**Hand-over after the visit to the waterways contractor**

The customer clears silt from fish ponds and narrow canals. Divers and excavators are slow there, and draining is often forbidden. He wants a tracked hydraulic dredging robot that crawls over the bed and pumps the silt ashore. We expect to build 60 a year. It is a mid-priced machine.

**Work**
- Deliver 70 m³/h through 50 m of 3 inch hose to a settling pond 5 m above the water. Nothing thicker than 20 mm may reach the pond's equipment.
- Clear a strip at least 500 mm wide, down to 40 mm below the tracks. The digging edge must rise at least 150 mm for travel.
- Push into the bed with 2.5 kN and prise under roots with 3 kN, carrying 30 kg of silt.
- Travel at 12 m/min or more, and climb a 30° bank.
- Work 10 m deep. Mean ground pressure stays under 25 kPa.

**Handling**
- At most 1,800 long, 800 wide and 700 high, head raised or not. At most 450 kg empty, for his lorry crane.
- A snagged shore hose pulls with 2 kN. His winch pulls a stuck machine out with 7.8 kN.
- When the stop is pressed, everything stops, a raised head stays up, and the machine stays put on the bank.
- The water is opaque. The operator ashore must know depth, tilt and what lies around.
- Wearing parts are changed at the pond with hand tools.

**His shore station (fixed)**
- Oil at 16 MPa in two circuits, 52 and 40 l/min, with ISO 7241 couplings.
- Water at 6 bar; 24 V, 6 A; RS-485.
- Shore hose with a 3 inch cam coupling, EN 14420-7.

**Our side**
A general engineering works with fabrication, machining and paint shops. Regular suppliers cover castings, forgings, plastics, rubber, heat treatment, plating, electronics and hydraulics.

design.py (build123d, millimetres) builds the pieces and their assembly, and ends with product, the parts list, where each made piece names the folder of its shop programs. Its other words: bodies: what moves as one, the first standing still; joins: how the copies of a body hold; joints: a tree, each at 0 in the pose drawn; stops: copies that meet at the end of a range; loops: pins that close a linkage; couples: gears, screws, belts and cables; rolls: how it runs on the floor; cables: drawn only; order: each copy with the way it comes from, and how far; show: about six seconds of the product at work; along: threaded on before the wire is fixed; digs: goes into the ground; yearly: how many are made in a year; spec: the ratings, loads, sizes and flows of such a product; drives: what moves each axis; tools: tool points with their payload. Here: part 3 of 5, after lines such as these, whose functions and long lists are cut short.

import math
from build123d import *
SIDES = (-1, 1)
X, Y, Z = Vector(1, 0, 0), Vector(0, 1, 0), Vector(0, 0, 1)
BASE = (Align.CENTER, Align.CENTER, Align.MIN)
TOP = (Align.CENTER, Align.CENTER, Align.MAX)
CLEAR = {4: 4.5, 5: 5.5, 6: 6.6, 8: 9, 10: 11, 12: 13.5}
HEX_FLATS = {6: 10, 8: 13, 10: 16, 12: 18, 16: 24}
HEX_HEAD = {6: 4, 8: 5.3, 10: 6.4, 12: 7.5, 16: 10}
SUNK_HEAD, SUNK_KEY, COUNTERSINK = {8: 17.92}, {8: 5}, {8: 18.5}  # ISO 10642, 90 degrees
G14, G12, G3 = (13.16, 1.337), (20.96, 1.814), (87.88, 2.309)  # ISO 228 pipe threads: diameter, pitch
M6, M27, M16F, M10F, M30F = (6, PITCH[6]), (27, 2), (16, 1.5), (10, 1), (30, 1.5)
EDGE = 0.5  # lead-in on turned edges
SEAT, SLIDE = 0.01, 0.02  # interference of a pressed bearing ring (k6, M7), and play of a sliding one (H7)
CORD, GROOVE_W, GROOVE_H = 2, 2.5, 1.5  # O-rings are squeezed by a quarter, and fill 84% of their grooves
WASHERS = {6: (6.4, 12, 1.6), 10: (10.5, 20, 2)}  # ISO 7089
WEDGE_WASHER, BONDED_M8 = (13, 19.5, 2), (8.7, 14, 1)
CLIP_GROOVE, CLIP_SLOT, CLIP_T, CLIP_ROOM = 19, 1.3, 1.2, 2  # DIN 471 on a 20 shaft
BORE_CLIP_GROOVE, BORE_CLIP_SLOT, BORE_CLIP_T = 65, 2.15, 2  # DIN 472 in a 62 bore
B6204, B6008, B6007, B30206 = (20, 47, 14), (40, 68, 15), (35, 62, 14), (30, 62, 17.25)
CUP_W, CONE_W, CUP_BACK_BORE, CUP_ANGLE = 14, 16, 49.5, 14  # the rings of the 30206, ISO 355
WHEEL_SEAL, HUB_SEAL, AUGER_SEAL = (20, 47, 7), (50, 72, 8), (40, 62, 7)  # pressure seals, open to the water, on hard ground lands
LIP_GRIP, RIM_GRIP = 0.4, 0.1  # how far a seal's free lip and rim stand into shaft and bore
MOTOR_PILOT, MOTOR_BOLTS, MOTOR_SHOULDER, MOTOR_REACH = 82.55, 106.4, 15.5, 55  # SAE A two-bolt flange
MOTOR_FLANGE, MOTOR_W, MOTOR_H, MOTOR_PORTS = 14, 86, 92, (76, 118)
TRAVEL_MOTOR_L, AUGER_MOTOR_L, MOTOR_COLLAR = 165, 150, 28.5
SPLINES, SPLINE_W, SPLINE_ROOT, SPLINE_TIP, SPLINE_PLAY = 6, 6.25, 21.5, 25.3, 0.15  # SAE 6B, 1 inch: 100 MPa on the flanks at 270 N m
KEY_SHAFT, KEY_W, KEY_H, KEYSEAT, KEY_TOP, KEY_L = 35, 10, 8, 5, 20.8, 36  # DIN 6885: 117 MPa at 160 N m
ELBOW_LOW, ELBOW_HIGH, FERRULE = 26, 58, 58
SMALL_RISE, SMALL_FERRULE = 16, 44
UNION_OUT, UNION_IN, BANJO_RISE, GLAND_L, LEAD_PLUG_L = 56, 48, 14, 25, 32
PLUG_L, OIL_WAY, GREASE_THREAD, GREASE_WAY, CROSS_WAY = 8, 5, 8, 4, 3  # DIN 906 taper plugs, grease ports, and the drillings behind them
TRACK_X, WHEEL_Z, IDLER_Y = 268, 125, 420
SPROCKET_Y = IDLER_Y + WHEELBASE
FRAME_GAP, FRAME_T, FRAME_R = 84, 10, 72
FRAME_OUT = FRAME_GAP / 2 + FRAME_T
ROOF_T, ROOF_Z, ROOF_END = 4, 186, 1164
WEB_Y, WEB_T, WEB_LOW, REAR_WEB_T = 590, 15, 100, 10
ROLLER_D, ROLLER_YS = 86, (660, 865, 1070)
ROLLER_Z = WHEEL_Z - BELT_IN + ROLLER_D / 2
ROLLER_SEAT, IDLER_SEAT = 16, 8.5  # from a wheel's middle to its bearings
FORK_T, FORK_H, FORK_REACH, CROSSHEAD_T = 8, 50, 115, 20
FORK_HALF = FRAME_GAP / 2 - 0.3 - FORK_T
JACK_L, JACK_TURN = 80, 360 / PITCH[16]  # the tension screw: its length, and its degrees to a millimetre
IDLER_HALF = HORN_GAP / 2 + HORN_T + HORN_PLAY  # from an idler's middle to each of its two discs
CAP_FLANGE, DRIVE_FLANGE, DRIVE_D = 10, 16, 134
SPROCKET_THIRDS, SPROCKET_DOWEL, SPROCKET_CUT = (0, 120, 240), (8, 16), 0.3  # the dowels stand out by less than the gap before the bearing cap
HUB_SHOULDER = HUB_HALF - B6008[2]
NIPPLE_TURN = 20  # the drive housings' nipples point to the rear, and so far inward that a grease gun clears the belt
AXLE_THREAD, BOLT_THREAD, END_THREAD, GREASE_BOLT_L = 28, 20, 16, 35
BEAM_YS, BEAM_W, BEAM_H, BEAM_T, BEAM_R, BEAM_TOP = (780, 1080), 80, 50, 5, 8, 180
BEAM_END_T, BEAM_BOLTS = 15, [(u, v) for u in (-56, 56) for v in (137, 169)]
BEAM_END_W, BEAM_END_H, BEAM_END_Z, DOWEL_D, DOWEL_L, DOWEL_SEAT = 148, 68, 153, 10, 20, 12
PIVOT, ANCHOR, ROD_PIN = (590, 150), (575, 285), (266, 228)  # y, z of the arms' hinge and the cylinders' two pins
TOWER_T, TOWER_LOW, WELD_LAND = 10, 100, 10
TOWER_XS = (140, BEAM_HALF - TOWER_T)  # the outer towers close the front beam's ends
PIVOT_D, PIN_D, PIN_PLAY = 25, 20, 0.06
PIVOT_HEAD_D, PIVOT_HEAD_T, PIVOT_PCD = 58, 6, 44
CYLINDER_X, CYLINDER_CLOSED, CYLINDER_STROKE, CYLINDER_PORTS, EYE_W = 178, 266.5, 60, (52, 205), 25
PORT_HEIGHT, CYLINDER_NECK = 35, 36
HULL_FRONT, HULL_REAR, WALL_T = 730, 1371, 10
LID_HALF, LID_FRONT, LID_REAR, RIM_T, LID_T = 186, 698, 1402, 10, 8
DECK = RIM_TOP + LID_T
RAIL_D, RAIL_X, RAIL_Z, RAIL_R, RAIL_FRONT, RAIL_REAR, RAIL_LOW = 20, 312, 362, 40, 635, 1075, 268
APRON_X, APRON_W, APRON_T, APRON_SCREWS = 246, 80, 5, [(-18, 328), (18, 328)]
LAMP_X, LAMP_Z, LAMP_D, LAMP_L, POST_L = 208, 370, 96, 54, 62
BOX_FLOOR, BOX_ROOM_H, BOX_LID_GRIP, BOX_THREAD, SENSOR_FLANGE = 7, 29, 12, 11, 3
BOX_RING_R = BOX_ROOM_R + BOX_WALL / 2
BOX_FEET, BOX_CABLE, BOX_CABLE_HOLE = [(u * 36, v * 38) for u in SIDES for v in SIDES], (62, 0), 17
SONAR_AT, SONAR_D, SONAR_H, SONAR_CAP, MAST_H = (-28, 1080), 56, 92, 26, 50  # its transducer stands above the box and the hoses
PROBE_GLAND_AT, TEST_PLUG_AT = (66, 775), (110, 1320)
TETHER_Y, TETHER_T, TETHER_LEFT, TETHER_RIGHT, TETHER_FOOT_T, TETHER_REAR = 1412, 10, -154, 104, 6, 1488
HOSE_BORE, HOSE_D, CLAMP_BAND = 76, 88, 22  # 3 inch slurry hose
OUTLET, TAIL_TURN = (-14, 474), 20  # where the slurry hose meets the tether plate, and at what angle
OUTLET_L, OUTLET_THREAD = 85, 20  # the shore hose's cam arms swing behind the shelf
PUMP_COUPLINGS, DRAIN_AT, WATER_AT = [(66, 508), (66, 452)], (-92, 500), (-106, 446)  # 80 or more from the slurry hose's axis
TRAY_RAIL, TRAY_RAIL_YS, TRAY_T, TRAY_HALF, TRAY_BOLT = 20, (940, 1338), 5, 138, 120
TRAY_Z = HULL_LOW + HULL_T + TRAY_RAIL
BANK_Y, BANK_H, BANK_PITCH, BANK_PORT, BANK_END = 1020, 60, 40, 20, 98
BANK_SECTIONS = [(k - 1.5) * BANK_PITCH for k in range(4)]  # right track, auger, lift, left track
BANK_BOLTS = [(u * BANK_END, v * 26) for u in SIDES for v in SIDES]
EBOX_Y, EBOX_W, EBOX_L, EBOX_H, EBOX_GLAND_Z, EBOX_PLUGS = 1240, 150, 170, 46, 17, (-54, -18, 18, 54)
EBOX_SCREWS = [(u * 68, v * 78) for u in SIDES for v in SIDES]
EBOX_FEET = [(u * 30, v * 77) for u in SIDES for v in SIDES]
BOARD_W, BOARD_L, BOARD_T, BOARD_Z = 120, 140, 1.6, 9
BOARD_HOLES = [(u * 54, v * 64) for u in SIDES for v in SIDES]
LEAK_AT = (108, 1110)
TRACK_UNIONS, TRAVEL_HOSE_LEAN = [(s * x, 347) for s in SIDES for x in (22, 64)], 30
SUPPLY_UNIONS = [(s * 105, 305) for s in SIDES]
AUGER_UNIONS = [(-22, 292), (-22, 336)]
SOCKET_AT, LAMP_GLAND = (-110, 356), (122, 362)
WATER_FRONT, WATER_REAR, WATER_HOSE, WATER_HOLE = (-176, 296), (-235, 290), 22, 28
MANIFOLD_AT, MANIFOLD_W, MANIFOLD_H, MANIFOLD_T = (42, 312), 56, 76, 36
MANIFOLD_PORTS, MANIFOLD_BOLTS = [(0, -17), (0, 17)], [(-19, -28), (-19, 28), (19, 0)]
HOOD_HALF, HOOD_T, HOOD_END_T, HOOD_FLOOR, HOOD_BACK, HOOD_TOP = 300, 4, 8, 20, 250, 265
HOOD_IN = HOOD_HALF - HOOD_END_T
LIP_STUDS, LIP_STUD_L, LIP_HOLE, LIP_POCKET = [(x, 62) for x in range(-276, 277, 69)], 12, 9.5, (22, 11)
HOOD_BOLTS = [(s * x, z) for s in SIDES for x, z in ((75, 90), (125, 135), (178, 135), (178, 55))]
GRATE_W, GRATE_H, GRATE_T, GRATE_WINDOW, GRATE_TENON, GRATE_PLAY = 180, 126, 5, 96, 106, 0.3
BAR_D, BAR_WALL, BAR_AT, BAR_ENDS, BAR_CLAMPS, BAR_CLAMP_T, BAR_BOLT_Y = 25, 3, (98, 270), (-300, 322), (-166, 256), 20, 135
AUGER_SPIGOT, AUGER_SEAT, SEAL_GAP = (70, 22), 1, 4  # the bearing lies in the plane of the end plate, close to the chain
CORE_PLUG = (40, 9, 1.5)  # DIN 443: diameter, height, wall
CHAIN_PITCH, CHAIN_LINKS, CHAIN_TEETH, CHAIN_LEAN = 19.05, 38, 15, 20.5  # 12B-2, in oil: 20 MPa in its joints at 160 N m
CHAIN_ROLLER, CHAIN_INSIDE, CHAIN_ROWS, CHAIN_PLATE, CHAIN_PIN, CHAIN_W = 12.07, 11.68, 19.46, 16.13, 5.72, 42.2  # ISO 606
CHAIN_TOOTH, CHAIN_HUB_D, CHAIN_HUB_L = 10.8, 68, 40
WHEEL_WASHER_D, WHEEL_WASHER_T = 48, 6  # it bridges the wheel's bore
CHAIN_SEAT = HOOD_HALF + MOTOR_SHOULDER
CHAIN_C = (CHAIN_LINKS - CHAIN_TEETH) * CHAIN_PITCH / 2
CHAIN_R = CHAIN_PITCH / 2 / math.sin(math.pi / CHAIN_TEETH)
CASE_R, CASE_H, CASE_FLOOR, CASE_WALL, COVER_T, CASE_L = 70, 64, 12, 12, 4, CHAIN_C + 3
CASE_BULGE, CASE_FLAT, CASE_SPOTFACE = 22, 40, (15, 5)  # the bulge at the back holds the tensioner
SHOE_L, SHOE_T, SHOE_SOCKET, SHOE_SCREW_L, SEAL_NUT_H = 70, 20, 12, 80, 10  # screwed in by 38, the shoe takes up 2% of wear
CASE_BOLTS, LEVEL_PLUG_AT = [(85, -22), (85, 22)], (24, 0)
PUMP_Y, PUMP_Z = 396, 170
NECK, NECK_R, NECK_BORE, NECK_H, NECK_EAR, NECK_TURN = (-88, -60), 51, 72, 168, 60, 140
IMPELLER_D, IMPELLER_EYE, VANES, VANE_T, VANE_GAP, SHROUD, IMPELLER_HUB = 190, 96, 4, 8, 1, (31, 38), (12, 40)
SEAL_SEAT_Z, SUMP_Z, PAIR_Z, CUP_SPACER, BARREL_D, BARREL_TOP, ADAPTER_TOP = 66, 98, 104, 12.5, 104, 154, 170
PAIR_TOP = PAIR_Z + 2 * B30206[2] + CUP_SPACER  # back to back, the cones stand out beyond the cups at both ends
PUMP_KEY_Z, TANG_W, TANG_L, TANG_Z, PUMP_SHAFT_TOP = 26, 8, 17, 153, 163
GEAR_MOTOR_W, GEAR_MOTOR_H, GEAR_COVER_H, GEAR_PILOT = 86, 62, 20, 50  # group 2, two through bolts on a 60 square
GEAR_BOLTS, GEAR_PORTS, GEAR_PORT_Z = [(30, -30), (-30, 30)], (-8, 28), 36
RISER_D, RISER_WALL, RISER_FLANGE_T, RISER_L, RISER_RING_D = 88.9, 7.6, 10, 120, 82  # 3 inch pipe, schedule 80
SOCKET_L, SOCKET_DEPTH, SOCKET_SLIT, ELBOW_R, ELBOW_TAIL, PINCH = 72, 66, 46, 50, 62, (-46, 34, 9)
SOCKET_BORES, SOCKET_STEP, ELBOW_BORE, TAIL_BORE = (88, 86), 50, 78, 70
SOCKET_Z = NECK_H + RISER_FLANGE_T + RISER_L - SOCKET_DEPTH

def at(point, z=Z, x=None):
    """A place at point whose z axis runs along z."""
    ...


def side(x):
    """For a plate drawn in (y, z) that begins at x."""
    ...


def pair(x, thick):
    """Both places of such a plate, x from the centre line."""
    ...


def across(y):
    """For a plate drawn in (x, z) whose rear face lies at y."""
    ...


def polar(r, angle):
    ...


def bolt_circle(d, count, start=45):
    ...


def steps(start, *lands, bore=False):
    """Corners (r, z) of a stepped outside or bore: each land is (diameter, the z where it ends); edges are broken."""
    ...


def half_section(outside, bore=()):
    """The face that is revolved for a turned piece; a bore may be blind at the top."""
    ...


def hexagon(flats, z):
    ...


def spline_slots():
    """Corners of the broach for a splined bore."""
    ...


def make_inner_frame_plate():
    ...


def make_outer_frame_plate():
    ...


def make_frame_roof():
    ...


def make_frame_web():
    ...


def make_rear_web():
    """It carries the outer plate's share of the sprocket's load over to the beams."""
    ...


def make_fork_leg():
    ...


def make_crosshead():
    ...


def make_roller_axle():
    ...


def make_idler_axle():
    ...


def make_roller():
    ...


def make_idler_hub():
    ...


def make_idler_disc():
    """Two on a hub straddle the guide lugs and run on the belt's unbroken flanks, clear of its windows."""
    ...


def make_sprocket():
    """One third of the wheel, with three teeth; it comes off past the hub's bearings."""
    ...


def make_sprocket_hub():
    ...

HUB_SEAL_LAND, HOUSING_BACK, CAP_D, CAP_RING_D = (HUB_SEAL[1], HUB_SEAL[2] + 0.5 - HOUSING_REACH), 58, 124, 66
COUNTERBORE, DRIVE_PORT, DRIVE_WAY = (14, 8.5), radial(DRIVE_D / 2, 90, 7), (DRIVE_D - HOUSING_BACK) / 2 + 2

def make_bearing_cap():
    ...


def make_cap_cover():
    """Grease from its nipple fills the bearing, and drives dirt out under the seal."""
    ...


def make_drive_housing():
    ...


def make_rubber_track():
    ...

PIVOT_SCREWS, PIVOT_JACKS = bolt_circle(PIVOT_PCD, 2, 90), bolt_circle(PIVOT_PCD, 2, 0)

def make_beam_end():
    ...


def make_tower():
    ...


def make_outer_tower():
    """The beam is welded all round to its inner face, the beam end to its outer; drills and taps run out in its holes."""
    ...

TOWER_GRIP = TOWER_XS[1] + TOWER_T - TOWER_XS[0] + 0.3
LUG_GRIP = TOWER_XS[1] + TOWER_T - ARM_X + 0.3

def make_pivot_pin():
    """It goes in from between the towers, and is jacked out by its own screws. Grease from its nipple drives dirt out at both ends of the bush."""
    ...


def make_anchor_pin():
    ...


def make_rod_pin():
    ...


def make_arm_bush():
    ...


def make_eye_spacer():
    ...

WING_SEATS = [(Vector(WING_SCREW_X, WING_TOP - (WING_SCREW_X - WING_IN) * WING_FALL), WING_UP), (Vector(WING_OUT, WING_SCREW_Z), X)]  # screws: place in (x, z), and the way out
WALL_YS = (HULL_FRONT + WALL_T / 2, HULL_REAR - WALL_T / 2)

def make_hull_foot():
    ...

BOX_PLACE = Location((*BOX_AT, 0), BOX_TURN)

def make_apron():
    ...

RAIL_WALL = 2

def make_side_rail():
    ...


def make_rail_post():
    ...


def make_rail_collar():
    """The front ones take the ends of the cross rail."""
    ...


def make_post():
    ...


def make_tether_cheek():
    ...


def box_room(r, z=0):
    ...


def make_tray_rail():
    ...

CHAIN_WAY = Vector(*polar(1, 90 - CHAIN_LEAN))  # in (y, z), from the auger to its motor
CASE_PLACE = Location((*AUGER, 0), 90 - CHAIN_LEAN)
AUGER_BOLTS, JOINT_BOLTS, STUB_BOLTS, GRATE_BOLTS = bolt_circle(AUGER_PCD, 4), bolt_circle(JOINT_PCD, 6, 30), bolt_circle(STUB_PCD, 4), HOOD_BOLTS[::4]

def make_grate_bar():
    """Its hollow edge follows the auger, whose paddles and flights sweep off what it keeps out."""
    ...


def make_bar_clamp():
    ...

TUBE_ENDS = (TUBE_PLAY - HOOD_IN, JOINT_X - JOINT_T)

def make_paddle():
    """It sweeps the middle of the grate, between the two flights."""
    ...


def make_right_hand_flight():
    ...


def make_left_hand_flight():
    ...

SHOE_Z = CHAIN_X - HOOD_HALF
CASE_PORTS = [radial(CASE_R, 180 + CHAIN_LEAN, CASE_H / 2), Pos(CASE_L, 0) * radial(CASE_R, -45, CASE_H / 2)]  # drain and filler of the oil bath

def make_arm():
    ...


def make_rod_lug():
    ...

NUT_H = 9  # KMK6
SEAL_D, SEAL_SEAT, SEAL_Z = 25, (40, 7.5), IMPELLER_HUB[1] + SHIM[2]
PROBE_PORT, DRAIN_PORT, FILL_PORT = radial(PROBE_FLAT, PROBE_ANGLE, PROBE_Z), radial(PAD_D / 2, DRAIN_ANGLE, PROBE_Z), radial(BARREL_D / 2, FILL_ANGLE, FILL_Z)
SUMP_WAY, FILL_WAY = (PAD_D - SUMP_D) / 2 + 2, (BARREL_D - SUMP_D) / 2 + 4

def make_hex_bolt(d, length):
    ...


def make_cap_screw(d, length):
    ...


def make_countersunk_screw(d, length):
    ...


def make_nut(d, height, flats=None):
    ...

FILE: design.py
def make_ring(bore, outside, height):
    with BuildPart() as ring:
        Cylinder(outside / 2, height, align=BASE)
        Hole(bore / 2)
    return ring.part


def make_locking_nut(d, steel, height):
    with BuildPart() as nut:
        extrude(hexagon(HEX_FLATS[d], 0), steel)
        Cylinder(0.47 * HEX_FLATS[d], height, align=BASE)
        Hole(d / 2)
    return nut.part


def make_o_ring(bore):
    with BuildPart() as ring:
        Torus((bore + CORD) / 2, CORD / 2)
    return ring.part


def make_cord_ring(outline, cord=CORD):
    """An O-ring as it lies in a groove that isn't round."""
    path = outline.wire()
    with BuildPart() as ring:
        with BuildSketch(Plane(origin=path @ 0, z_dir=path % 0)):
            Circle(cord / 2)
        sweep(path=path)
    return ring.part


def make_set_screw(d, length):
    with BuildPart() as screw:
        Cylinder(d / 2, length, align=TOP)
        chamfer(screw.edges().filter_by(GeomType.CIRCLE), 0.5)
        extrude(hexagon(d / 2, 0), -0.45 * d, mode=Mode.SUBTRACT)
    return screw.part


def nipple_head(z):
    with BuildPart() as head:
        extrude(hexagon(7, z), 3)
        revolve(half_section([(2.4, z + 3), (2.4, z + 6), (3.25, z + 7.5), (3.25, z + 8.5), (2, z + 10.5)]), Axis.Z)
    return head.part


def make_grease_nipple():
    with BuildPart() as nipple:
        add(nipple_head(0))
        Cylinder(6 / 2, 5.5, align=TOP)
    return nipple.part


def make_angled_nipple():
    """Its head points to +x."""
    with BuildPart() as nipple:
        Cylinder(6 / 2, 5.5, align=TOP)
        with BuildSketch():
            RegularPolygon(9 / 2, 6, major_radius=False, rotation=30)
        extrude(amount=12.5)
        with Locations(at((0, 0, 8), X)):
            add(nipple_head(1.5))
    return nipple.part


def make_weld_stud():
    with BuildPart() as bolt:
        Cylinder(8 / 2, LIP_STUD_L, align=BASE)
        chamfer(bolt.edges().sort_by(Axis.Z)[-1], 0.6)
        Cylinder(9 / 2, 1, align=BASE)
    return bolt.part


def make_core_plug():
    d, height, thick = CORE_PLUG
    with BuildPart() as plug:
        Cylinder(d / 2, height, align=BASE)
        fillet(plug.edges().sort_by(Axis.Z)[0], thick)
        with Locations((0, 0, height)):
            Hole(d / 2 - thick, height - thick)
    return plug.part


def make_grease_bolt():
    with BuildPart() as bolt:
        add(make_hex_bolt(10, GREASE_BOLT_L))
        add(nipple_head(HEX_HEAD[10]))
        Hole(3 / 2, GREASE_BOLT_L)
    return bolt.part


EYE_BOLT_L, EYE_COLLAR, EYE_RING, EYE_H = 20.5, (30, 10), (30, 54), 53  # DIN 580 M12


def make_eye_bolt():
    wire = (EYE_RING[1] - EYE_RING[0]) / 2
    with BuildPart() as bolt:
        Cylinder(12 / 2, EYE_BOLT_L, align=TOP)
        chamfer(bolt.edges().sort_by(Axis.Z)[0], 1)
        Cylinder(EYE_COLLAR[0] / 2, 0.45 * EYE_COLLAR[1], align=BASE)
        with Locations((0, 0, 0.45 * EYE_COLLAR[1])):
            Cone(0.49 * EYE_COLLAR[0], 0.28 * wire, 0.55 * EYE_COLLAR[1], align=BASE)
        with Locations(Location((0, 0, EYE_H - EYE_RING[1] / 2), (90, 0, 0))):
            Torus((EYE_RING[1] - wire) / 2, wire / 2)
    return bolt.part


def make_dowel(d, length):
    with BuildPart() as dowel:
        Cylinder((d + SEAT) / 2, length, align=BASE)  # m6
        chamfer(dowel.edges().filter_by(GeomType.CIRCLE), 1)
    return dowel.part


def make_circlip():
    r, lugs = CLIP_GROOVE / 2, 3.8
    with BuildPart() as clip:
        with BuildSketch():
            with Locations((0, 0.5)):
                Circle(r + 2.1)
            with Locations(*[(s * lugs, -r / 2) for s in SIDES]):
                Rectangle(4, r, align=(Align.CENTER, Align.MAX))
            Circle(r + 4, mode=Mode.INTERSECT)
            Circle(r, mode=Mode.SUBTRACT)
            Rectangle(2 * lugs - 4, 2 * r, align=(Align.CENTER, Align.MAX), mode=Mode.SUBTRACT)
            with Locations(*[(s * lugs, -r - 1.4) for s in SIDES]):
                Circle(1, mode=Mode.SUBTRACT)
        extrude(amount=CLIP_T)
    return clip.part

def make_bore_circlip():
    r, lugs = BORE_CLIP_GROOVE / 2, 7.5
    with BuildPart() as clip:
        with BuildSketch():
            Circle(r)
            with Locations((0, -1.1)):
                Circle(r - 4.4, mode=Mode.SUBTRACT)
            with Locations(*[(s * lugs, 4.8 - r) for s in SIDES]):
                Circle(3.5)
                Circle(1.25, mode=Mode.SUBTRACT)
            Rectangle(2 * lugs - 6, 2 * r, align=(Align.CENTER, Align.MAX), mode=Mode.SUBTRACT)
        extrude(amount=BORE_CLIP_T)
    return clip.part


def make_grommet():
    with BuildPart() as grommet:
        with Locations((0, 0, 1.5), (0, 0, -WALL_T - 1.5)):
            Cylinder(WATER_HOLE / 2 + 3.5, 3)
        fillet(grommet.edges(), 1.2)
        Cylinder(WATER_HOLE / 2, WALL_T, align=TOP)
        Hole(WATER_HOSE / 2 + 0.3)
        Box(WATER_HOLE, 0.3, 3 * WALL_T, align=(Align.MIN, Align.CENTER, Align.CENTER), mode=Mode.SUBTRACT)  # slit
    return grommet.part


def make_hose_clamp():
    with BuildPart() as clamp:
        with Locations((HOSE_D / 2 + 6, 0, CLAMP_BAND / 2)):  # trunnions and bolt
            Box(12, 26, CLAMP_BAND)
            Cylinder(4, 36, rotation=(90, 0, 0))
        Cylinder(HOSE_D / 2 + 1, CLAMP_BAND, align=BASE)
        Hole(HOSE_D / 2 - 0.4)
    return clamp.part


CAMLOCK_D, CAMLOCK_L, CAMLOCK_FLATS, CAMLOCK_NUT = 91.5, 70, 100, 24  # EN 14420-7, 3 inch; behind the plate


def make_outlet_coupling():
    """Its thread opens to -z, and seals on the pipe's end; the groove takes the shore hose's cams."""
    with BuildPart() as coupling:
        revolve(half_section(steps(0, (CAMLOCK_D, CAMLOCK_L))), Axis.Z)
        with BuildSketch():
            RegularPolygon(CAMLOCK_FLATS / 2, 8, major_radius=False, rotation=22.5)
        extrude(amount=CAMLOCK_NUT)
        Hole(HOSE_BORE / 2)
        Cylinder(G3[0] / 2, OUTLET_THREAD, align=BASE, mode=Mode.SUBTRACT)
        with Locations((0, 0, CAMLOCK_L - 22)):
            Torus(CAMLOCK_D / 2 + 6.5, 11, mode=Mode.SUBTRACT)
    return coupling.part


def raceway(z):
    """The radius of a 30206's outer raceway, z from the cup's back."""
    return CUP_BACK_BORE / 2 + z * math.tan(math.radians(CUP_ANGLE))


def make_bearing_cup():
    """Its back lies on z = 0."""
    with BuildPart() as cup:
        revolve(half_section(steps(0, (B30206[1], CUP_W)), [(raceway(z), z) for z in (0, CUP_W)]), Axis.Z)
    return cup.part


def make_bearing_cone():
    front, back = B30206[2] - CONE_W, B30206[2]
    rollers = [(raceway(z) - 0.04, z) for z in (2.5, CUP_W - 1.5)]
    with BuildPart() as cone:
        revolve(half_section([(19, front), (19, rollers[0][1]), *rollers, (23, CUP_W + 1), (23, back)], steps(front, (B30206[0], back), bore=True)), Axis.Z)
    return cone.part


def make_bearing_ring(size, outer):
    bore, outside, width = size
    race = bore + 0.32 * (outside - bore)
    with BuildPart() as ring:
        add(make_ring(race + 0.4, outside, width) if outer else make_ring(bore, race, width))
        chamfer(ring.edges().filter_by(GeomType.CIRCLE).group_by(SortBy.RADIUS)[-1 if outer else 0], 0.6)
        if size == B6008:
            with Locations((0, 0, width / 4 - 0.1 * outer)):
                add(make_ring(race - 1, (race + outside) / 2 + 0.4 * outer, width / 2 + 0.2 * outer), mode=Mode.SUBTRACT if outer else Mode.ADD)
    return ring.part


def make_lip_seal(size):
    """It is open toward +z: pressure from that side closes its short lip."""
    r, h, w = size[0] / 2 - LIP_GRIP, (size[1] - size[0]) / 2 + LIP_GRIP + RIM_GRIP, size[2]
    case = [(0.93, 0), (1, 0.1), (1, 0.9), (0.93, 1), (0.76, 1), (0.76, 0.35)]
    lip = [(0.36, 0.35), (0.4, 0.82), (0.23, 0.87), (0, 0.68), (0, 0.6), (0.12, 0.3), (0.12, 0)]
    with BuildPart() as seal:
        with BuildSketch(Plane.XZ):
            Polygon(*[(r + a * h, b * w) for a, b in case], *[(r + a * w, b * w) for a, b in lip], align=None)
        revolve(axis=Axis.Z)
    return seal.part


def make_key(width, height, length):
    with BuildPart() as key:
        with BuildSketch():
            SlotOverall(length, width)
        extrude(amount=height)
    return key.part


def make_orbital_motor(length):
    """The shaft points along +z, the ports and the flange's ears along x."""
    with BuildPart() as motor:
        with BuildSketch():
            Ellipse(MOTOR_BOLTS / 2 + 15, MOTOR_H / 2)
        extrude(amount=-MOTOR_FLANGE)
        Cylinder(MOTOR_PILOT / 2, 6, align=BASE)
        for start, end in ((MOTOR_FLANGE, 92), (93, length - 14), (length - 13, length - 6)):  # housing, gerotor, end cover
            with BuildSketch(Plane.XY.offset(-start)):
                RectangleRounded(MOTOR_W, MOTOR_H, 18)
            extrude(amount=start - end)
        Cylinder(MOTOR_W / 2 - 2, length - 6, align=TOP)
        with Locations(*[(*p, 6 - length) for p in bolt_circle(66, 4)]):
            Cylinder(8, 6, align=TOP)
        for seat in (at((MOTOR_W / 2, 19, -42), X), at((0, MOTOR_H / 2, -32), Y)):  # socket plugs of the drain and the check valves, on their bosses
            with Locations(seat):
                Cylinder(13, 3)
                Cylinder(9.5, 4.5, align=BASE)
            extrude(seat * hexagon(8, 0), 4.5, mode=Mode.SUBTRACT)
        with Locations(*bolt_circle(MOTOR_BOLTS, 2, 0)):
            Hole(CLEAR[12] / 2)
        with Locations((0, 0, 6)):
            Hole(MOTOR_COLLAR / 2 + 0.05, 60)
        with Locations((0, 0, -54)):
            Cylinder(20.1, 10.1, align=BASE, mode=Mode.SUBTRACT)
        with Locations(*[at((MOTOR_W / 2, 0, -z), -X) for z in MOTOR_PORTS]):
            Cylinder(G12[0] / 2, 15, align=BASE, mode=Mode.SUBTRACT)
    return motor.part


def make_orbital_shaft():
    with BuildPart() as shaft:
        revolve(half_section(steps(-53.9, (40, -44), (MOTOR_COLLAR, MOTOR_SHOULDER), (SPLINE_ROOT, MOTOR_REACH))), Axis.Z)
        with BuildSketch(Plane.XY.offset(MOTOR_SHOULDER)):
            with PolarLocations(SPLINE_TIP / 2, SPLINES):
                Rectangle(SPLINE_W, SPLINE_W)
            Circle(SPLINE_TIP / 2, mode=Mode.INTERSECT)
        extrude(amount=MOTOR_REACH - MOTOR_SHOULDER - EDGE)
        with Locations((0, 0, MOTOR_REACH)):
            Hole(8 / 2, 18)
    return shaft.part


def gear_motor_slice(start, height):
    with BuildPart() as part:
        with BuildSketch(Plane.XY.offset(start)):
            RectangleRounded(GEAR_MOTOR_W, GEAR_MOTOR_W, 22)
        extrude(amount=height)
        with Locations(*GEAR_BOLTS):
            Hole(CLEAR[10] / 2)
    return part.part


def make_gear_motor():
    with BuildPart() as motor:
        add(gear_motor_slice(0, GEAR_MOTOR_H))
        with Locations(*[(s * 14, -GEAR_MOTOR_W / 2 - 4) for s in SIDES]):  # flutes of the body
            Cylinder(7, GEAR_MOTOR_H, align=BASE, mode=Mode.SUBTRACT)
        Cylinder(GEAR_PILOT / 2, 5, align=TOP)
        with Locations((0, 0, -5)):
            Cylinder(9.05, 45, align=BASE, mode=Mode.SUBTRACT)
        with Locations(*[at((x, GEAR_MOTOR_W / 2, GEAR_PORT_Z), -Y) for x in GEAR_PORTS]):
            Cylinder(15, 12, align=BASE)
            Cylinder(G12[0] / 2, 14, align=BASE, mode=Mode.SUBTRACT)
    return motor.part


def make_gear_motor_cover():
    with BuildPart() as cover:
        add(gear_motor_slice(GEAR_MOTOR_H, GEAR_COVER_H))
        with Locations((0, 0, GEAR_MOTOR_H + GEAR_COVER_H)):
            Hole(G14[0] / 2, 13)
    return cover.part


def make_gear_motor_shaft():
    with BuildPart() as shaft:
        with Locations((0, 0, -6)):
            Cylinder(9, 45.9, align=BASE)
            Box(TANG_L - 1, TANG_W, ADAPTER_TOP - TANG_Z - 6.5, align=TOP)
    return shaft.part


def make_seal_head():
    """Bellows, spring and carbide ring of the mechanical seal."""
    length = SEAL_SEAT_Z - SEAL_Z
    with BuildPart() as seal:
        revolve(half_section(steps(0, (39, 4), *[(34 + 5 * (k % 2), 6.5 + 2.5 * k) for k in range(7)], (38, length)), [(SEAL_D / 2, 0), (SEAL_D / 2, length)]), Axis.Z)
    return seal.part


def make_lock_nut():
    with BuildPart() as nut:
        add(make_ring(M30F[0], 45, NUT_H))
        chamfer(nut.edges().group_by(Axis.Z)[0].sort_by(SortBy.RADIUS)[-1], 3.6)  # it bears on the inner ring alone
        with PolarLocations(45 / 2, 4):
            Box(4, 5, 20, mode=Mode.SUBTRACT)
    return nut.part


def make_discharge_elbow():
    """A bored, slit socket that a screw draws onto the riser, a short bend, and the hose's swaged sleeve along +y."""
    top = SOCKET_L + ELBOW_R
    with BuildPart() as elbow:
        Cylinder(98 / 2, SOCKET_DEPTH, align=BASE)
        Cylinder(103 / 2, 2 * PINCH[2], align=BASE)
        with Locations((PINCH[0], 0, 0)):
            Box(20, 2 * PINCH[1], 2 * PINCH[2], align=BASE)
        with Locations(polar(98 / 2 - 1, -68)):  # seam
            Cylinder(2.4, SOCKET_DEPTH, align=BASE)
        revolve(half_section(steps(0, *zip(SOCKET_BORES, (SOCKET_STEP, SOCKET_DEPTH + 1)), bore=True)), Axis.Z, mode=Mode.SUBTRACT)
        with Locations((0, 0, SOCKET_DEPTH)):
            add(make_ring(ELBOW_BORE, 101, SOCKET_L - SOCKET_DEPTH))
        with BuildSketch(Plane.XY.offset(SOCKET_L)):
            Circle(RISER_D / 2 + 1)
            Circle(ELBOW_BORE / 2, mode=Mode.SUBTRACT)
        revolve(axis=Axis((0, ELBOW_R, SOCKET_L), -X), revolution_arc=90)
        sleeve = half_section(steps(0, (99, 7), (92, 20), (96, ELBOW_TAIL - 12), (100, ELBOW_TAIL)), [(ELBOW_BORE / 2, 0), (TAIL_BORE / 2, 20), (TAIL_BORE / 2, ELBOW_TAIL)])
        revolve(at((0, ELBOW_R, top), Y) * sleeve, Axis((0, ELBOW_R, top), Y))
        with Locations((PINCH[0], 0, 0)):
            Box(30, 3, SOCKET_SLIT, align=BASE, mode=Mode.SUBTRACT)
        with Locations(at((PINCH[0], 0, PINCH[2]), Y)):
            Cylinder(8 / 2, PINCH[1], align=BASE, mode=Mode.SUBTRACT)
            Cylinder(CLEAR[8] / 2, PINCH[1], align=TOP, mode=Mode.SUBTRACT)
    return elbow.part


def make_cylinder_barrel():
    """The rear pin lies along y at the origin; the rod points to +x, the ports to +z."""
    with BuildPart() as barrel:
        with Locations(at((CYLINDER_NECK, 0, 0), X)):
            Cylinder(25, CYLINDER_CLOSED - 2 * CYLINDER_NECK, align=BASE)
        chamfer(barrel.edges().filter_by(GeomType.CIRCLE), 2)
        with Locations(*[(x, 0, 0) for x in CYLINDER_PORTS]):
            Cylinder(11, PORT_HEIGHT, align=BASE)
        with Locations(*[(x, 0, PORT_HEIGHT) for x in CYLINDER_PORTS]):
            Hole(G14[0] / 2, 12)
        with Locations(at((CYLINDER_NECK + 12, 0, 0), X)):
            Cylinder(20, CYLINDER_STROKE + 32, align=BASE, mode=Mode.SUBTRACT)
            Cylinder(12.55, CYLINDER_CLOSED, align=BASE, mode=Mode.SUBTRACT)
        add(cylinder_eye(0, CYLINDER_NECK))
    return barrel.part


def cylinder_eye(x, neck):
    with BuildPart() as eye:
        with Locations((x + neck / 2, 0, 0)):
            Box(abs(neck), EYE_W, 24)
        with Locations(at((x, 0, 0), Y)):
            Cylinder(20, EYE_W)
            Hole(PIN_D / 2 + 0.1)
    return eye.part


def make_cylinder_rod():
    with BuildPart() as rod:
        with Locations(at((CYLINDER_NECK + 12, 0, 0), X)):
            Cylinder(19.95, 32, align=BASE)
            Cylinder(12.5, CYLINDER_CLOSED - CYLINDER_NECK - 30, align=BASE)
        add(cylinder_eye(CYLINDER_CLOSED, -24))
    return rod.part


def make_hose_end(thread, flats, ferrule, length):
    with BuildPart() as end:
        Cylinder(thread[0] / 2, 10, align=TOP)
        extrude(hexagon(flats, 0), length / 3)
        Cylinder(ferrule / 2, length, align=BASE)
        Hole(thread[0] / 4)
    return end.part


def make_hose_elbow(thread, flats, ferrule, rise, length):
    """A bent tube: the stud points to -z, the crimped ferrule to +x."""
    with BuildPart() as end:
        with BuildLine(Plane.XZ, mode=Mode.PRIVATE) as path:
            FilletPolyline((0, -10), (0, rise), (length, rise), radius=0.55 * ferrule)
        with BuildSketch(Plane.XY.offset(-10)):
            Circle(ferrule / 3)
        sweep(path=path.wire())
        Cylinder(thread[0] / 2, 10, align=TOP)
        extrude(hexagon(flats, 0), 7)
        with Locations(at((length, 0, rise), X)):
            Cylinder(ferrule / 2, length / 2, align=TOP)
        with BuildSketch(Plane.XY.offset(-10)):
            Circle(thread[0] / 4)
        sweep(path=path.wire(), mode=Mode.SUBTRACT)
    return end.part


ANGLED_RISE, ANGLED_WAY = 26, Vector(1, 0, 1).normalized()


def make_angled_hose_end():
    """The stud points to -z, the ferrule leans 45 degrees toward +x."""
    knee = at((0, 0, ANGLED_RISE), ANGLED_WAY)
    with BuildPart() as end:
        Cylinder(G12[0] / 2, 10, align=TOP)
        extrude(hexagon(27, 0), 14)
        Cylinder(8.5, ANGLED_RISE, align=BASE)
        with Locations(knee):
            Sphere(10)
            Cylinder(8.5, FERRULE, align=BASE)
        with Locations(knee * Pos(0, 0, FERRULE)):
            Cylinder(12, FERRULE / 2, align=TOP)
            Hole(G12[0] / 4, FERRULE)
        with Locations((0, 0, ANGLED_RISE)):
            Hole(G12[0] / 4 - 0.2, ANGLED_RISE + 10)
    return end.part


def make_bulkhead(thread, flats, outside, inside, bore):
    """Screws into a wall from +z, on a bonded seal; outside and inside are the diameters of its two ends."""
    with BuildPart() as union:
        Cylinder(thread[0] / 2, WALL_T + 2, align=TOP)
        extrude(hexagon(flats, 0), 12)
        Cylinder(inside / 2, UNION_IN, align=TOP)
        Cylinder(inside * 0.4, UNION_OUT, align=BASE)
        with Locations((0, 0, UNION_OUT)):
            Cylinder(outside / 2, 32, align=TOP)
        Hole(bore / 2)
    return union.part


def make_bulkhead_banjo():
    """Its hollow bolt screws into a wall from +z; the hose leaves along the wall, toward +x."""
    with BuildPart() as banjo:
        Cylinder(M27[0] / 2, WALL_T + 2, align=TOP)
        Cylinder(24 / 2, UNION_IN, align=TOP)
        Cylinder(38 / 2, 2 * BANJO_RISE, align=BASE)
        extrude(hexagon(27, 2 * BANJO_RISE), 9)
        with Locations(at((FERRULE, 0, BANJO_RISE), X)):
            Cylinder(16 / 2, FERRULE, align=TOP)
            Cylinder(24 / 2, FERRULE / 2, align=TOP)
            Hole(10 / 2, FERRULE)
        with Locations((0, 0, 1.5 * BANJO_RISE)):
            Cylinder(11 / 2, UNION_IN + 2 * BANJO_RISE, align=TOP, mode=Mode.SUBTRACT)
    return banjo.part


def make_water_coupling():
    """A claw coupling, which no oil hose fits; its stud is tapped for the hose's elbow."""
    with BuildPart() as coupling:
        Cylinder(M27[0] / 2, WALL_T + 2, align=TOP)
        extrude(hexagon(32, 0), 12)
        Cylinder(28 / 2, 24, align=BASE)
        with Locations((0, 0, 24)):
            Cylinder(44 / 2, 8, align=BASE)
        with Locations(*[(s * 23, 0, 26) for s in SIDES]):
            Box(8, 14, 16, align=BASE)
        Hole(16 / 2)
        with Locations((0, 0, -WALL_T - 2)):
            Cylinder(G12[0] / 2, 12, align=BASE, mode=Mode.SUBTRACT)
    return coupling.part


def make_lead_plug():
    with BuildPart() as plug:
        Cylinder(M16F[0] / 2, 8, align=TOP)
        extrude(hexagon(19, 0), 4)
        revolve(half_section(steps(4, (15, 8), (20, 19), (17, 27), (13, LEAD_PLUG_L))), Axis.Z)
        Hole(10.4 / 2)
    return plug.part


def make_sonar_mast():
    with BuildPart() as mast:
        Cylinder(M16F[0] / 2, 10, align=TOP)
        extrude(hexagon(30, 0), MAST_H)
        Hole(9 / 2)
        with Locations((0, 0, MAST_H)):
            Hole(M16F[0] / 2, 13)
    return mast.part


def make_gland():
    with BuildPart() as gland:
        Cylinder(M16F[0] / 2, 8, align=TOP)
        extrude(hexagon(19, 0), 4)
        Cylinder(7.6, GLAND_L, align=BASE)
        extrude(hexagon(19, 7), 13)
        Hole(10.4 / 2)
    return gland.part


def make_plug(thread, head, length=10):
    with BuildPart() as plug:
        Cylinder(thread[0] / 2, length, align=TOP)
        Cylinder(head / 2, 4, align=BASE)
        extrude(hexagon(thread[0] / 2, -3), 8, mode=Mode.SUBTRACT)
    return plug.part


def make_rail_plug():
    with BuildPart() as plug:
        Cylinder(RAIL_D / 2, 3, align=BASE)
        fillet(plug.edges().sort_by(Axis.Z)[-1], 2)
        Cylinder(RAIL_D / 2 - RAIL_WALL + 0.02, 12, align=TOP)
    return plug.part


def make_stem_sensor(thread, flats, d, length):
    with BuildPart() as sensor:
        Cylinder(thread[0] / 2, 10, align=TOP)
        extrude(hexagon(flats, 0), 8)
        with Locations((0, 0, 8)):
            Cylinder(d / 2, length - 8, align=BASE)
        fillet(sensor.edges().sort_by(Axis.Z)[-1], d / 5)
    return sensor.part


def make_sonar():
    """A seam parts the transducer's cap from the body."""
    with BuildPart() as sonar:
        add(make_stem_sensor(M16F, 30, SONAR_D, SONAR_H))
        with Locations((0, 0, SONAR_H - SONAR_CAP)):
            add(make_ring(SONAR_D - 3, SONAR_D, 2), mode=Mode.SUBTRACT)
    return sonar.part


PROBE_L = 22


def make_oil_probe():
    with BuildPart() as probe:
        add(make_stem_sensor(M10F, 14, 13, PROBE_L))
        Cylinder(OIL_WAY / 2 - 0.5, SUMP_WAY, align=TOP)  # its electrode reaches into the sump
    return probe.part


def make_flanged_sensor(w, length, h, holes, hole):
    with BuildPart() as sensor:
        Box(w, length, h, align=BASE)
        Box(w, 2 * (holes[-1][1] + hole), SENSOR_FLANGE, align=BASE)
        with Locations(*holes):
            Hole(hole / 2)
    return sensor.part


LAMP_YOKE = LAMP_D / 2 + 3


def make_lamp_body():
    """It shines along +z; its yoke is tapped for the post's bolt."""
    with BuildPart() as lamp:
        revolve(half_section([(26, 12), (LAMP_D / 2 - 5, 26), (LAMP_D / 2 - 5, 38), (LAMP_D / 2, 38), (LAMP_D / 2, LAMP_L - 3), (LAMP_D / 2 - 3, LAMP_L)]), Axis.Z)
        with Locations((0, 0, LAMP_L)):
            Hole(36, 8)
        Box(2 * LAMP_YOKE + 6, 20, 3, align=BASE)
        with Locations(*[(s * (LAMP_YOKE + 1.5), 0, 0) for s in SIDES]):
            Box(3, 20, 40, align=BASE)
        with Locations(at((0, 0, 31), X)):
            Cylinder(7, 2 * LAMP_YOKE + 20)
        Cylinder(10, 13, align=BASE)
        Cylinder(8 / 2, 12, align=BASE, mode=Mode.SUBTRACT)
    return lamp.part


LED_SPOTS = [(0, 0)] + bolt_circle(46, 8)


def make_lamp_face():
    with BuildPart() as face:
        Cylinder(36, 4, align=BASE)
        with Locations(*LED_SPOTS):
            Hole(6)
    return face.part


def make_lamp_lens():
    with BuildPart() as lens:
        Cylinder(36, 1, align=BASE)
        with Locations(*LED_SPOTS):
            Cylinder(6, 8, align=BASE)
        fillet(lens.edges().group_by(Axis.Z)[-1], 2.5)
    return lens.part


BANK_PORTS = [(x, s * BANK_PORT) for x in BANK_SECTIONS for s in SIDES] + [(s * BANK_END, 0) for s in SIDES]
BANK_PLUG = (BANK_END + 30, 0, 30)


def make_valve_bank():
    with BuildPart() as bank:
        Box(2 * BANK_END, 72, BANK_H - 4, align=BASE)
        with Locations(*[(x, 0) for x in BANK_SECTIONS]):
            Box(BANK_PITCH - 1, 80, BANK_H, align=BASE)
        with Locations(*[(s * BANK_END, 0) for s in SIDES]):
            Box(35, 80, BANK_H, align=BASE)
        with Locations(*[at((x, 0, 28), Y) for x in BANK_SECTIONS]):  # two coils on each spool
            Cylinder(18, 196)
            Cylinder(11, 224)
        with Locations((BANK_END + 22, 0, BANK_PLUG[2])):
            Box(16, 30, 24)
        with Locations(*[(*p, BANK_H) for p in BANK_PORTS]):
            Hole(G12[0] / 2, 14)
        with Locations(*BANK_BOLTS):
            Cylinder(8 / 2, 14, align=BASE, mode=Mode.SUBTRACT)
    return bank.part


def make_electrical_box():
    with BuildPart() as box:
        Box(EBOX_W, EBOX_L, EBOX_H, align=BASE)
        with Locations((0, 0, 3)):
            Box(EBOX_W - 6, EBOX_L - 6, EBOX_H, align=BASE, mode=Mode.SUBTRACT)
        with Locations(*EBOX_SCREWS):
            Box(11, 11, EBOX_H, align=BASE)
        with Locations(*BOARD_HOLES):
            Cylinder(5, BOARD_Z, align=BASE)
        with Locations(*[(*p, EBOX_H) for p in EBOX_SCREWS]):
            Hole(4 / 2, 12)
        with Locations(*[(*p, BOARD_Z) for p in BOARD_HOLES]):
            Hole(4 / 2, 8)
        with Locations(*EBOX_FEET):
            Hole(CLEAR[4] / 2)
        with Locations(*[at((0, y, EBOX_GLAND_Z), X) for y in EBOX_PLUGS]):
            Cylinder(M16F[0] / 2, EBOX_W, mode=Mode.SUBTRACT)
    return box.part


def make_electrical_lid():
    with BuildPart() as lid:
        Box(EBOX_W, EBOX_L, 3, align=BASE)
        with Locations(*EBOX_SCREWS):
            Hole(CLEAR[4] / 2)
    return lid.part


def chain_wheel():
    """The hub's inner face lies on z = 0, the second row of teeth at its other end."""
    r = CHAIN_ROLLER / 2
    with BuildPart() as wheel:
        Cylinder(CHAIN_HUB_D / 2, CHAIN_HUB_L, align=BASE)
        with BuildSketch(*[Plane.XY.offset(CHAIN_HUB_L - k * CHAIN_ROWS) for k in range(2)]):
            Circle(CHAIN_R + 4)
            with PolarLocations(CHAIN_R, CHAIN_TEETH):
                Circle(r + 0.1, mode=Mode.SUBTRACT)
                Polygon((-2, 0.2 - r), (6, -r - 3.4), (6, r + 3.4), (-2, r - 0.2), align=None, mode=Mode.SUBTRACT)
        extrude(amount=-CHAIN_TOOTH)
    return wheel.part


def make_chain_wheel():
    with BuildPart() as wheel:
        add(chain_wheel())
        Hole(KEY_SHAFT / 2)
        Box(KEY_TOP, KEY_W, CHAIN_HUB_L, align=(Align.MIN, Align.CENTER, Align.MIN), mode=Mode.SUBTRACT)
    return wheel.part


def make_motor_chain_wheel():
    with BuildPart() as wheel:
        add(chain_wheel())
        Hole((SPLINE_ROOT + SPLINE_PLAY) / 2)
        with BuildSketch():
            Polygon(*spline_slots(), align=None)
        extrude(amount=CHAIN_HUB_L, mode=Mode.SUBTRACT)
    return wheel.part


def make_wheel_washer():
    with BuildPart() as washer:
        Cylinder(WHEEL_WASHER_D / 2, WHEEL_WASHER_T, align=BASE)
        with Locations((0, 0, WHEEL_WASHER_T)):
            CounterSinkHole(CLEAR[8] / 2, COUNTERSINK[8] / 2, counter_sink_angle=90)
    return washer.part


def make_chain_shoe():
    """Its crown touches the chain at the origin; floor and cover guide it, and its socket rides on the screw's tip."""
    with BuildPart() as shoe:
        with BuildSketch():
            with BuildLine():
                ThreePointArc((-SHOE_L / 2, -8), (0, 0), (SHOE_L / 2, -8))
                Polyline((SHOE_L / 2, -8), (SHOE_L / 2, -SHOE_T), (-SHOE_L / 2, -SHOE_T), (-SHOE_L / 2, -8))
            make_face()
        extrude(amount=CASE_H - CASE_FLOOR - 0.6)
        with Locations(at((0, -SHOE_T, SHOE_Z - CASE_FLOOR - 0.3), -Y)):
            Hole(12.2 / 2, SHOE_SOCKET)
    return shoe.part


def chain_pin(k):
    """Centre of the k-th roller, from the far side of the auger's wheel."""
    run, wrap = CHAIN_C / CHAIN_PITCH, CHAIN_TEETH / 2
    k = (k + wrap / 2) % CHAIN_LINKS
    if k < wrap:
        return Vector(*polar(CHAIN_R, 90 + k * 360 / CHAIN_TEETH))
    if k < wrap + run:
        return Vector((k - wrap) * CHAIN_PITCH, -CHAIN_R)
    if k < 2 * wrap + run:
        return Vector(CHAIN_C, 0) + Vector(*polar(CHAIN_R, (k - wrap - run) * 360 / CHAIN_TEETH - 90))
    return Vector(CHAIN_C - (k - 2 * wrap - run) * CHAIN_PITCH, CHAIN_R)


def make_roller_chain():
    edge = (CHAIN_ROWS + CHAIN_INSIDE) / 2
    with BuildPart() as chain:
        for start, stop in ((-edge - 3.7, -edge), (edge - CHAIN_ROWS, CHAIN_ROWS - edge), (edge, edge + 3.7)):
            with BuildSketch(Plane.XY.offset(start)):
                with Locations((CHAIN_C / 2, 0)):
                    SlotCenterToCenter(CHAIN_C, 2 * CHAIN_R + CHAIN_PLATE)
                    SlotCenterToCenter(CHAIN_C, 2 * CHAIN_R - CHAIN_PLATE, mode=Mode.SUBTRACT)
            extrude(amount=stop - start)
        with Locations(*[chain_pin(k) for k in range(CHAIN_LINKS)]):
            Cylinder(CHAIN_ROLLER / 2, 2 * edge)
            Cylinder(CHAIN_PIN / 2, CHAIN_W)
    return chain.part


# ================================================================ where the copies stand
def on_track(s, y, z, off=0, way=1):
    """On a wheel's axis, off from the middle of the track; local z points outward."""
    return at((s * (TRACK_X + off), y, z), s * way * X, Y)


def both_ends(place, z, way=1):
    return [place * at((0, 0, e * z), e * way * Z) for e in SIDES]


def on(place, points, z, way=Z):
    return [place * at((p[0], p[1], z), way) for p in points]


IDLERS = [on_track(s, IDLER_Y, WHEEL_Z) for s in SIDES]
ROLLERS = [on_track(s, y, ROLLER_Z) for s in SIDES for y in ROLLER_YS]
SPROCKETS = [on_track(s, SPROCKET_Y, WHEEL_Z) for s in SIDES]
WHEELS = [(p, IDLER_SEAT) for p in IDLERS] + [(p, ROLLER_SEAT) for p in ROLLERS]
WHEEL_BEARINGS = [q for p, seat in WHEELS for q in both_ends(p, seat)]
HUB_BEARINGS = [q for p in SPROCKETS for q in both_ends(p, HUB_SHOULDER)]
FORK_BOLTS = [q for p in IDLERS for u in (0, FORK_REACH) for q in both_ends(p * Pos(u, 0), FRAME_OUT)]
FORK_SEATS, AXLE_SEATS = [p * Pos(0, 0, WASHERS[10][2]) for p in FORK_BOLTS], [q for p in ROLLERS for q in both_ends(p, FRAME_OUT)]
CAPS = [on_track(s, SPROCKET_Y, WHEEL_Z, FRAME_OUT) for s in SIDES]
CAP_FACES = [p * Pos(0, 0, CAP_FLANGE) for p in CAPS]
HOUSINGS = [on_track(s, SPROCKET_Y, WHEEL_Z, -FRAME_OUT, -1) * Rot(0, 0, 90 + 90 * s) for s in SIDES]
TRAVEL_MOTORS = [on_track(s, SPROCKET_Y, WHEEL_Z, -FRAME_OUT - DRIVE_FLANGE) for s in SIDES]
TRAVEL_ELBOWS = [p * at((MOTOR_W / 2, 0, -z), X, (0, *polar(s, -s * TRAVEL_HOSE_LEAN))) for s, p in zip(SIDES, TRAVEL_MOTORS) for z in MOTOR_PORTS[::-1]]
DRIVE_NIPPLES = [Location((p * DRIVE_PORT).position, 90 + s * NIPPLE_TURN) for s, p in zip(SIDES, HOUSINGS)]

CYLINDER_WAY = (Vector(0, *ROD_PIN) - Vector(0, *ANCHOR)).normalized()
CYLINDER_OUT = math.dist(ROD_PIN, ANCHOR) - CYLINDER_CLOSED
CYLINDERS = [at((s * CYLINDER_X, *ANCHOR), X.cross(-CYLINDER_WAY), CYLINDER_WAY) for s in SIDES]
CYLINDER_ELBOWS = [p * Location((x, 0, PORT_HEIGHT), 180 - s * turn) for s, p in zip(SIDES, CYLINDERS) for x, turn in zip(CYLINDER_PORTS, (-70, 10))]
PIVOTS = [at((s * TOWER_XS[0], *PIVOT), s * X) for s in SIDES]
PIVOT_SEATS = [q for p in PIVOTS for q in on(p, PIVOT_SCREWS, -PIVOT_HEAD_T, -Z)]
PINS = [at((s * (TOWER_XS[1] + TOWER_T), *p), -s * X) for p in (ANCHOR, ROD_PIN) for s in SIDES]
PIN_ENDS = [p * Pos(0, 0, grip) for p, grip in zip(PINS, [TOWER_GRIP] * 2 + [LUG_GRIP] * 2)]

ON_DECK = Pos(0, 0, DECK)
BOX = ON_DECK * BOX_PLACE
BANK = Pos(0, BANK_Y, TRAY_Z + TRAY_T)
EBOX = Pos(0, EBOX_Y, TRAY_Z + TRAY_T)
LEAK = Pos(*LEAK_AT, TRAY_Z + TRAY_T)
MANIFOLD = across(HULL_FRONT) * Pos(*MANIFOLD_AT)
LAMPS = [at((s * LAMP_X, HULL_FRONT - POST_L, LAMP_Z), -Y) for s in SIDES]
BANK_WAYS = (1, -1, -1, 1)  # the tracks' hoses leave to the rear
LOW_ELBOWS = [BANK * at((x, w * BANK_PORT, BANK_H), Z, w * Y) for x, w in zip(BANK_SECTIONS, BANK_WAYS)] + [BANK * at((s * BANK_END, 0, BANK_H), Z, Y) for s in SIDES]
HIGH_ELBOWS = [BANK * at((x, -w * BANK_PORT, BANK_H), Z, w * Y) for x, w in zip(BANK_SECTIONS, BANK_WAYS)]
BANJOS, UNIONS = [at((x, HULL_REAR, z), Y, -Z) for x, z in TRACK_UNIONS], [at((x, HULL_FRONT, z), -Y) for x, z in AUGER_UNIONS]
COUPLINGS = [at((x, HULL_REAR, z), Y) for x, z in SUPPLY_UNIONS] + [at((x, TETHER_Y + TETHER_T, z), Y) for x, z in PUMP_COUPLINGS]
WATER_COUPLING = at((WATER_AT[0], TETHER_Y + TETHER_T, WATER_AT[1]), Y)
WATER_ELBOW = WATER_COUPLING * at((0, 0, -WALL_T - 2), -Z, -X)
GROMMETS = [at((WATER_FRONT[0], HULL_FRONT, WATER_FRONT[1]), -Y), at((WATER_REAR[0], HULL_REAR, WATER_REAR[1]), Y)]
OUTLET_AXIS = at((OUTLET[0], TETHER_Y, OUTLET[1]), Y, Z)
TAIL_AXIS = at(OUTLET_AXIS.position, polar(1, -90 - TAIL_TURN), polar(1, -TAIL_TURN))
WING_SCREWS = [at((s * p.X, y, p.Y), (s * way.X, 0, way.Y), Y) for s in SIDES for p, way in WING_SEATS for y in WALL_YS]
APRON_SEATS = [at((s * APRON_X + u, HULL_FRONT - APRON_T, v), -Y) for s in SIDES for u, v in APRON_SCREWS]
DRAIN_COUPLING = at((DRAIN_AT[0], TETHER_Y + TETHER_T, DRAIN_AT[1]), Y)
TETHER_SOCKET = at((SOCKET_AT[0], HULL_REAR, SOCKET_AT[1]), Y)
MANIFOLD_ENDS = on(MANIFOLD, MANIFOLD_PORTS, 0, -Z) + on(MANIFOLD, MANIFOLD_PORTS, MANIFOLD_T)
MANIFOLD_ELBOWS = [MANIFOLD * at((MANIFOLD_W / 2, v, MANIFOLD_T / 2), X, Z) for u, v in MANIFOLD_PORTS]
BOX_PLUGS = [EBOX * at((s * EBOX_W / 2, y, EBOX_GLAND_Z), s * X) for s in SIDES for y in EBOX_PLUGS]

HULL_GLANDS = [at((s * LAMP_GLAND[0], HULL_FRONT, LAMP_GLAND[1]), -Y) for s in SIDES] + [Pos(*PROBE_GLAND_AT, DECK), BOX * at((*BOX_CABLE, -LID_T), -Z)]

CASE = side(HOOD_HALF) * CASE_PLACE
AUGER_AXIS = side(0) * CASE_PLACE * Rot(0, 0, 180)
AUGER_MOTOR = CASE * Pos(CHAIN_C, 0)
CHAIN_WHEELS = [AUGER_AXIS * Pos(0, 0, CHAIN_SEAT), AUGER_MOTOR * Pos(0, 0, MOTOR_SHOULDER)]
WHEEL_ENDS, IMPELLER_END = [p * Pos(0, 0, CHAIN_HUB_L) for p in CHAIN_WHEELS], at((0, PUMP_Y, PUMP_Z + IMPELLER_HUB[0]), -Z)
AUGER_HOUSING = AUGER_AXIS * Pos(0, 0, HOOD_IN)
JOINT_SEATS, LIP_SEATS = on(AUGER_AXIS, JOINT_BOLTS, TUBE_ENDS[1], -Z), on(Pos(), LIP_STUDS, HOOD_FLOOR, -Z)
SHOE = CASE * Pos(CASE_L / 2, -CHAIN_R - CHAIN_PLATE / 2, CASE_FLOOR + 0.3)
SHOE_SCREW = CASE * at((CASE_L / 2, SHOE_SOCKET - SHOE_T - CHAIN_R - CHAIN_PLATE / 2 - SHOE_SCREW_L, SHOE_Z), -Y)
CASE_SEATS = on(CASE, AUGER_BOLTS + CASE_BOLTS, CASE_FLOOR - CASE_SPOTFACE[1])
AUGER_ELBOWS = [AUGER_MOTOR * at((MOTOR_W / 2, 0, -z), X, Vector(0, -1, -0.45)) for z in MOTOR_PORTS]
BAR_ELBOW = at((BAR_ENDS[1], *BAR_AT), X, (0, CHAIN_WAY.X, CHAIN_WAY.Y))
MOTOR_SCREWS = [q for p in (*TRAVEL_MOTORS, AUGER_MOTOR) for q in on(p, bolt_circle(MOTOR_BOLTS, 2, 0), -MOTOR_FLANGE, -Z)]
UNIT_SCREWS = [on_track(s, y + u, v, -FRAME_GAP / 2) for s in SIDES for y in BEAM_YS for u, v in BEAM_BOLTS]
HOOD_SEATS = [at((x, HOOD_BACK - HOOD_T - GRATE_T * ((x, z) in GRATE_BOLTS), z), -Y) for x, z in HOOD_BOLTS]
IN_RECESS = Pos(0, 0, -GROOVE_H / 2)
PUMP = Pos(0, PUMP_Y, PUMP_Z)
THRUST_BEARINGS = both_ends(PUMP * Pos(0, 0, (PAIR_Z + PAIR_TOP) / 2), CUP_SPACER / 2)
GEAR_MOTOR = PUMP * Pos(0, 0, ADAPTER_TOP)
OUTLET_FACE = PUMP * Location((*NECK, NECK_H), NECK_TURN)
ELBOW = PUMP * Pos(*NECK, SOCKET_Z)
PUMP_ENDS = [GEAR_MOTOR * at((x, GEAR_MOTOR_W / 2, GEAR_PORT_Z), Y, (-0.05, 0, 1)) for x in GEAR_PORTS]
DRAIN_ELBOW = GEAR_MOTOR * Location((0, 0, GEAR_MOTOR_H + GEAR_COVER_H), 100)
OIL_PROBE, OIL_PLUGS = PUMP * PROBE_PORT, [CASE * p for p in CASE_PORTS] + [PUMP * DRAIN_PORT, PUMP * FILL_PORT]

if __name__ == "__main__":
    cap = {size: make_cap_screw(*size) for size in ((4, 8), (4, 12), (4, 20), (5, 16), (6, 12), (6, 16), (6, 20), (8, 16), (8, 25), (8, 30), (8, 60), (10, 16), (12, 25), (12, 30))}
    hexa = {size: make_hex_bolt(*size) for size in ((8, 12), (8, 16), (8, 20), (8, 25), (8, 30), (8, 80), (10, 16), (10, 20), (10, 25), (10, 35), (10, 120), (16, JACK_L))}
    rings = {(size, outer): make_bearing_ring(size, outer) for size in (B6204, B6008, B6007) for outer in (False, True)}
    inner_plate, outer_plate, roof, web, leg, crosshead = make_inner_frame_plate(), make_outer_frame_plate(), make_frame_roof(), make_frame_web(), make_fork_leg(), make_crosshead()
    rear_web, cap_cover, grease_bolt, nipple, dowel, eye_bolt = make_rear_web(), make_cap_cover(), make_grease_bolt(), make_grease_nipple(), make_dowel(DOWEL_D, DOWEL_L), make_eye_bolt()
    idler_axle, idler_hub, idler_disc, roller_axle, roller = make_idler_axle(), make_idler_hub(), make_idler_disc(), make_roller_axle(), make_roller()
    sunk_screw, wheel_washer, sprocket_dowel = make_countersunk_screw(8, 20), make_wheel_washer(), make_dowel(*SPROCKET_DOWEL)
    sprocket, hub, bearing_cap, drive_housing, belt = make_sprocket(), make_sprocket_hub(), make_bearing_cap(), make_drive_housing(), make_rubber_track()
    wheel_seal, hub_seal, travel_motor, motor_shaft = make_lip_seal(WHEEL_SEAL), make_lip_seal(HUB_SEAL), make_orbital_motor(TRAVEL_MOTOR_L), make_orbital_shaft()
    beam_end, tower, outer_tower, foot, tray_rail = make_beam_end(), make_tower(), make_outer_tower(), make_hull_foot(), make_tray_rail()
    pivot_pin, anchor_pin, rod_pin, bush, spacer, barrel, rod = make_pivot_pin(), make_anchor_pin(), make_rod_pin(), make_arm_bush(), make_eye_spacer(), make_cylinder_barrel(), make_cylinder_rod()
    apron, side_rail, rail_post, collar, post, cheek = make_apron(), make_side_rail(), make_rail_post(), make_rail_collar(), make_post(), make_tether_cheek()
    lamp_body, lamp_face, lamp_lens, gland, lead_plug = make_lamp_body(), make_lamp_face(), make_lamp_lens(), make_gland(), make_lead_plug()
    arm, lug, bar_clamp, right_flight, left_flight, auger_seal = make_arm(), make_rod_lug(), make_bar_clamp(), make_right_hand_flight(), make_left_hand_flight(), make_lip_seal(AUGER_SEAL)
    banjo, small_end, angled_end = make_bulkhead_banjo(), make_hose_end(G14, 19, 16, SMALL_FERRULE), make_angled_hose_end()
    grate_bar, paddle, weld_stud, lip_nut = make_grate_bar(), make_paddle(), make_weld_stud(), make_nut(8, 6.8)
    cup, cone, angled_nipple = make_bearing_cup(), make_bearing_cone(), make_angled_nipple()
    low_elbow, high_elbow = (make_hose_elbow(G12, 27, 24, rise, FERRULE) for rise in (ELBOW_LOW, ELBOW_HIGH))
    small_elbow = make_hose_elbow(G14, 19, 16, SMALL_RISE, SMALL_FERRULE)
    union, hose_clamp, oil_plug, grease_plug = make_bulkhead(M27, 32, 24, 24, 11), make_hose_clamp(), make_set_screw(M10F[0], PLUG_L), make_set_screw(6, 6)
    washer = {d: make_ring(*size) for d, size in WASHERS.items()}
    pin_washer, wedge_washer, bolt_seal = (make_ring(*size) for size in ((10.5, 30, 2.5), WEDGE_WASHER, BONDED_M8))
    jack_nut, nut, rail_plug = make_nut(16, 8), make_locking_nut(8, 6.8, 9.2), make_rail_plug()
    circlip, grommet, box_ring = make_circlip(), make_grommet(), make_cord_ring(box_room(BOX_RING_R))
    o_ring = {bore: make_o_ring(bore) for bore in (50, 62, CAP_RING_D, AUGER_SPIGOT[0], 82, 84)}

    assembly = Compound(children=[
        *[p * inner_plate for p in pair(TRACK_X - FRAME_OUT, FRAME_T)],  # Inner frame plate
        *[p * outer_plate for p in pair(TRACK_X + FRAME_GAP / 2, FRAME_T)],  # Outer frame plate
        *[Pos(s * TRACK_X, 0, ROOF_Z) * roof for s in SIDES],  # Frame roof
        *[Pos(s * TRACK_X, 0, 0) * across(WEB_Y + WEB_T) * web for s in SIDES],  # Frame web
        *[Pos(s * TRACK_X, 0, 0) * across(ROOF_END) * rear_web for s in SIDES],  # Rear web
        *[at((s * TRACK_X, IDLER_Y + FORK_REACH + CROSSHEAD_T / 2 + JACK_L, WHEEL_Z), Y) * hexa[16, JACK_L] for s in SIDES],  # Tension screw
        *[at((s * TRACK_X, WEB_Y + WEB_T, WHEEL_Z), Y) * jack_nut for s in SIDES],  # Tension lock nut
        *[q * leg for p in IDLERS for q in both_ends(p, FORK_HALF)],  # Fork leg
        *[p * Pos(FORK_REACH, 0) * crosshead for p in IDLERS],  # Crosshead
        *[p * washer[10] for p in FORK_BOLTS],  # Fork washer
        *[p * hexa[10, 35] for k, p in enumerate(FORK_SEATS) if k % 4 != 1],  # Fork bolt
        *[p * grease_bolt for p in FORK_SEATS[1::4] + AXLE_SEATS[1::2]],  # Grease bolt
        *[p * idler_axle for p in IDLERS],  # Idler axle
        *[p * idler_hub for p in IDLERS],  # Idler hub
        *[q * idler_disc for p in IDLERS for q in both_ends(p, IDLER_HALF)],  # Idler disc
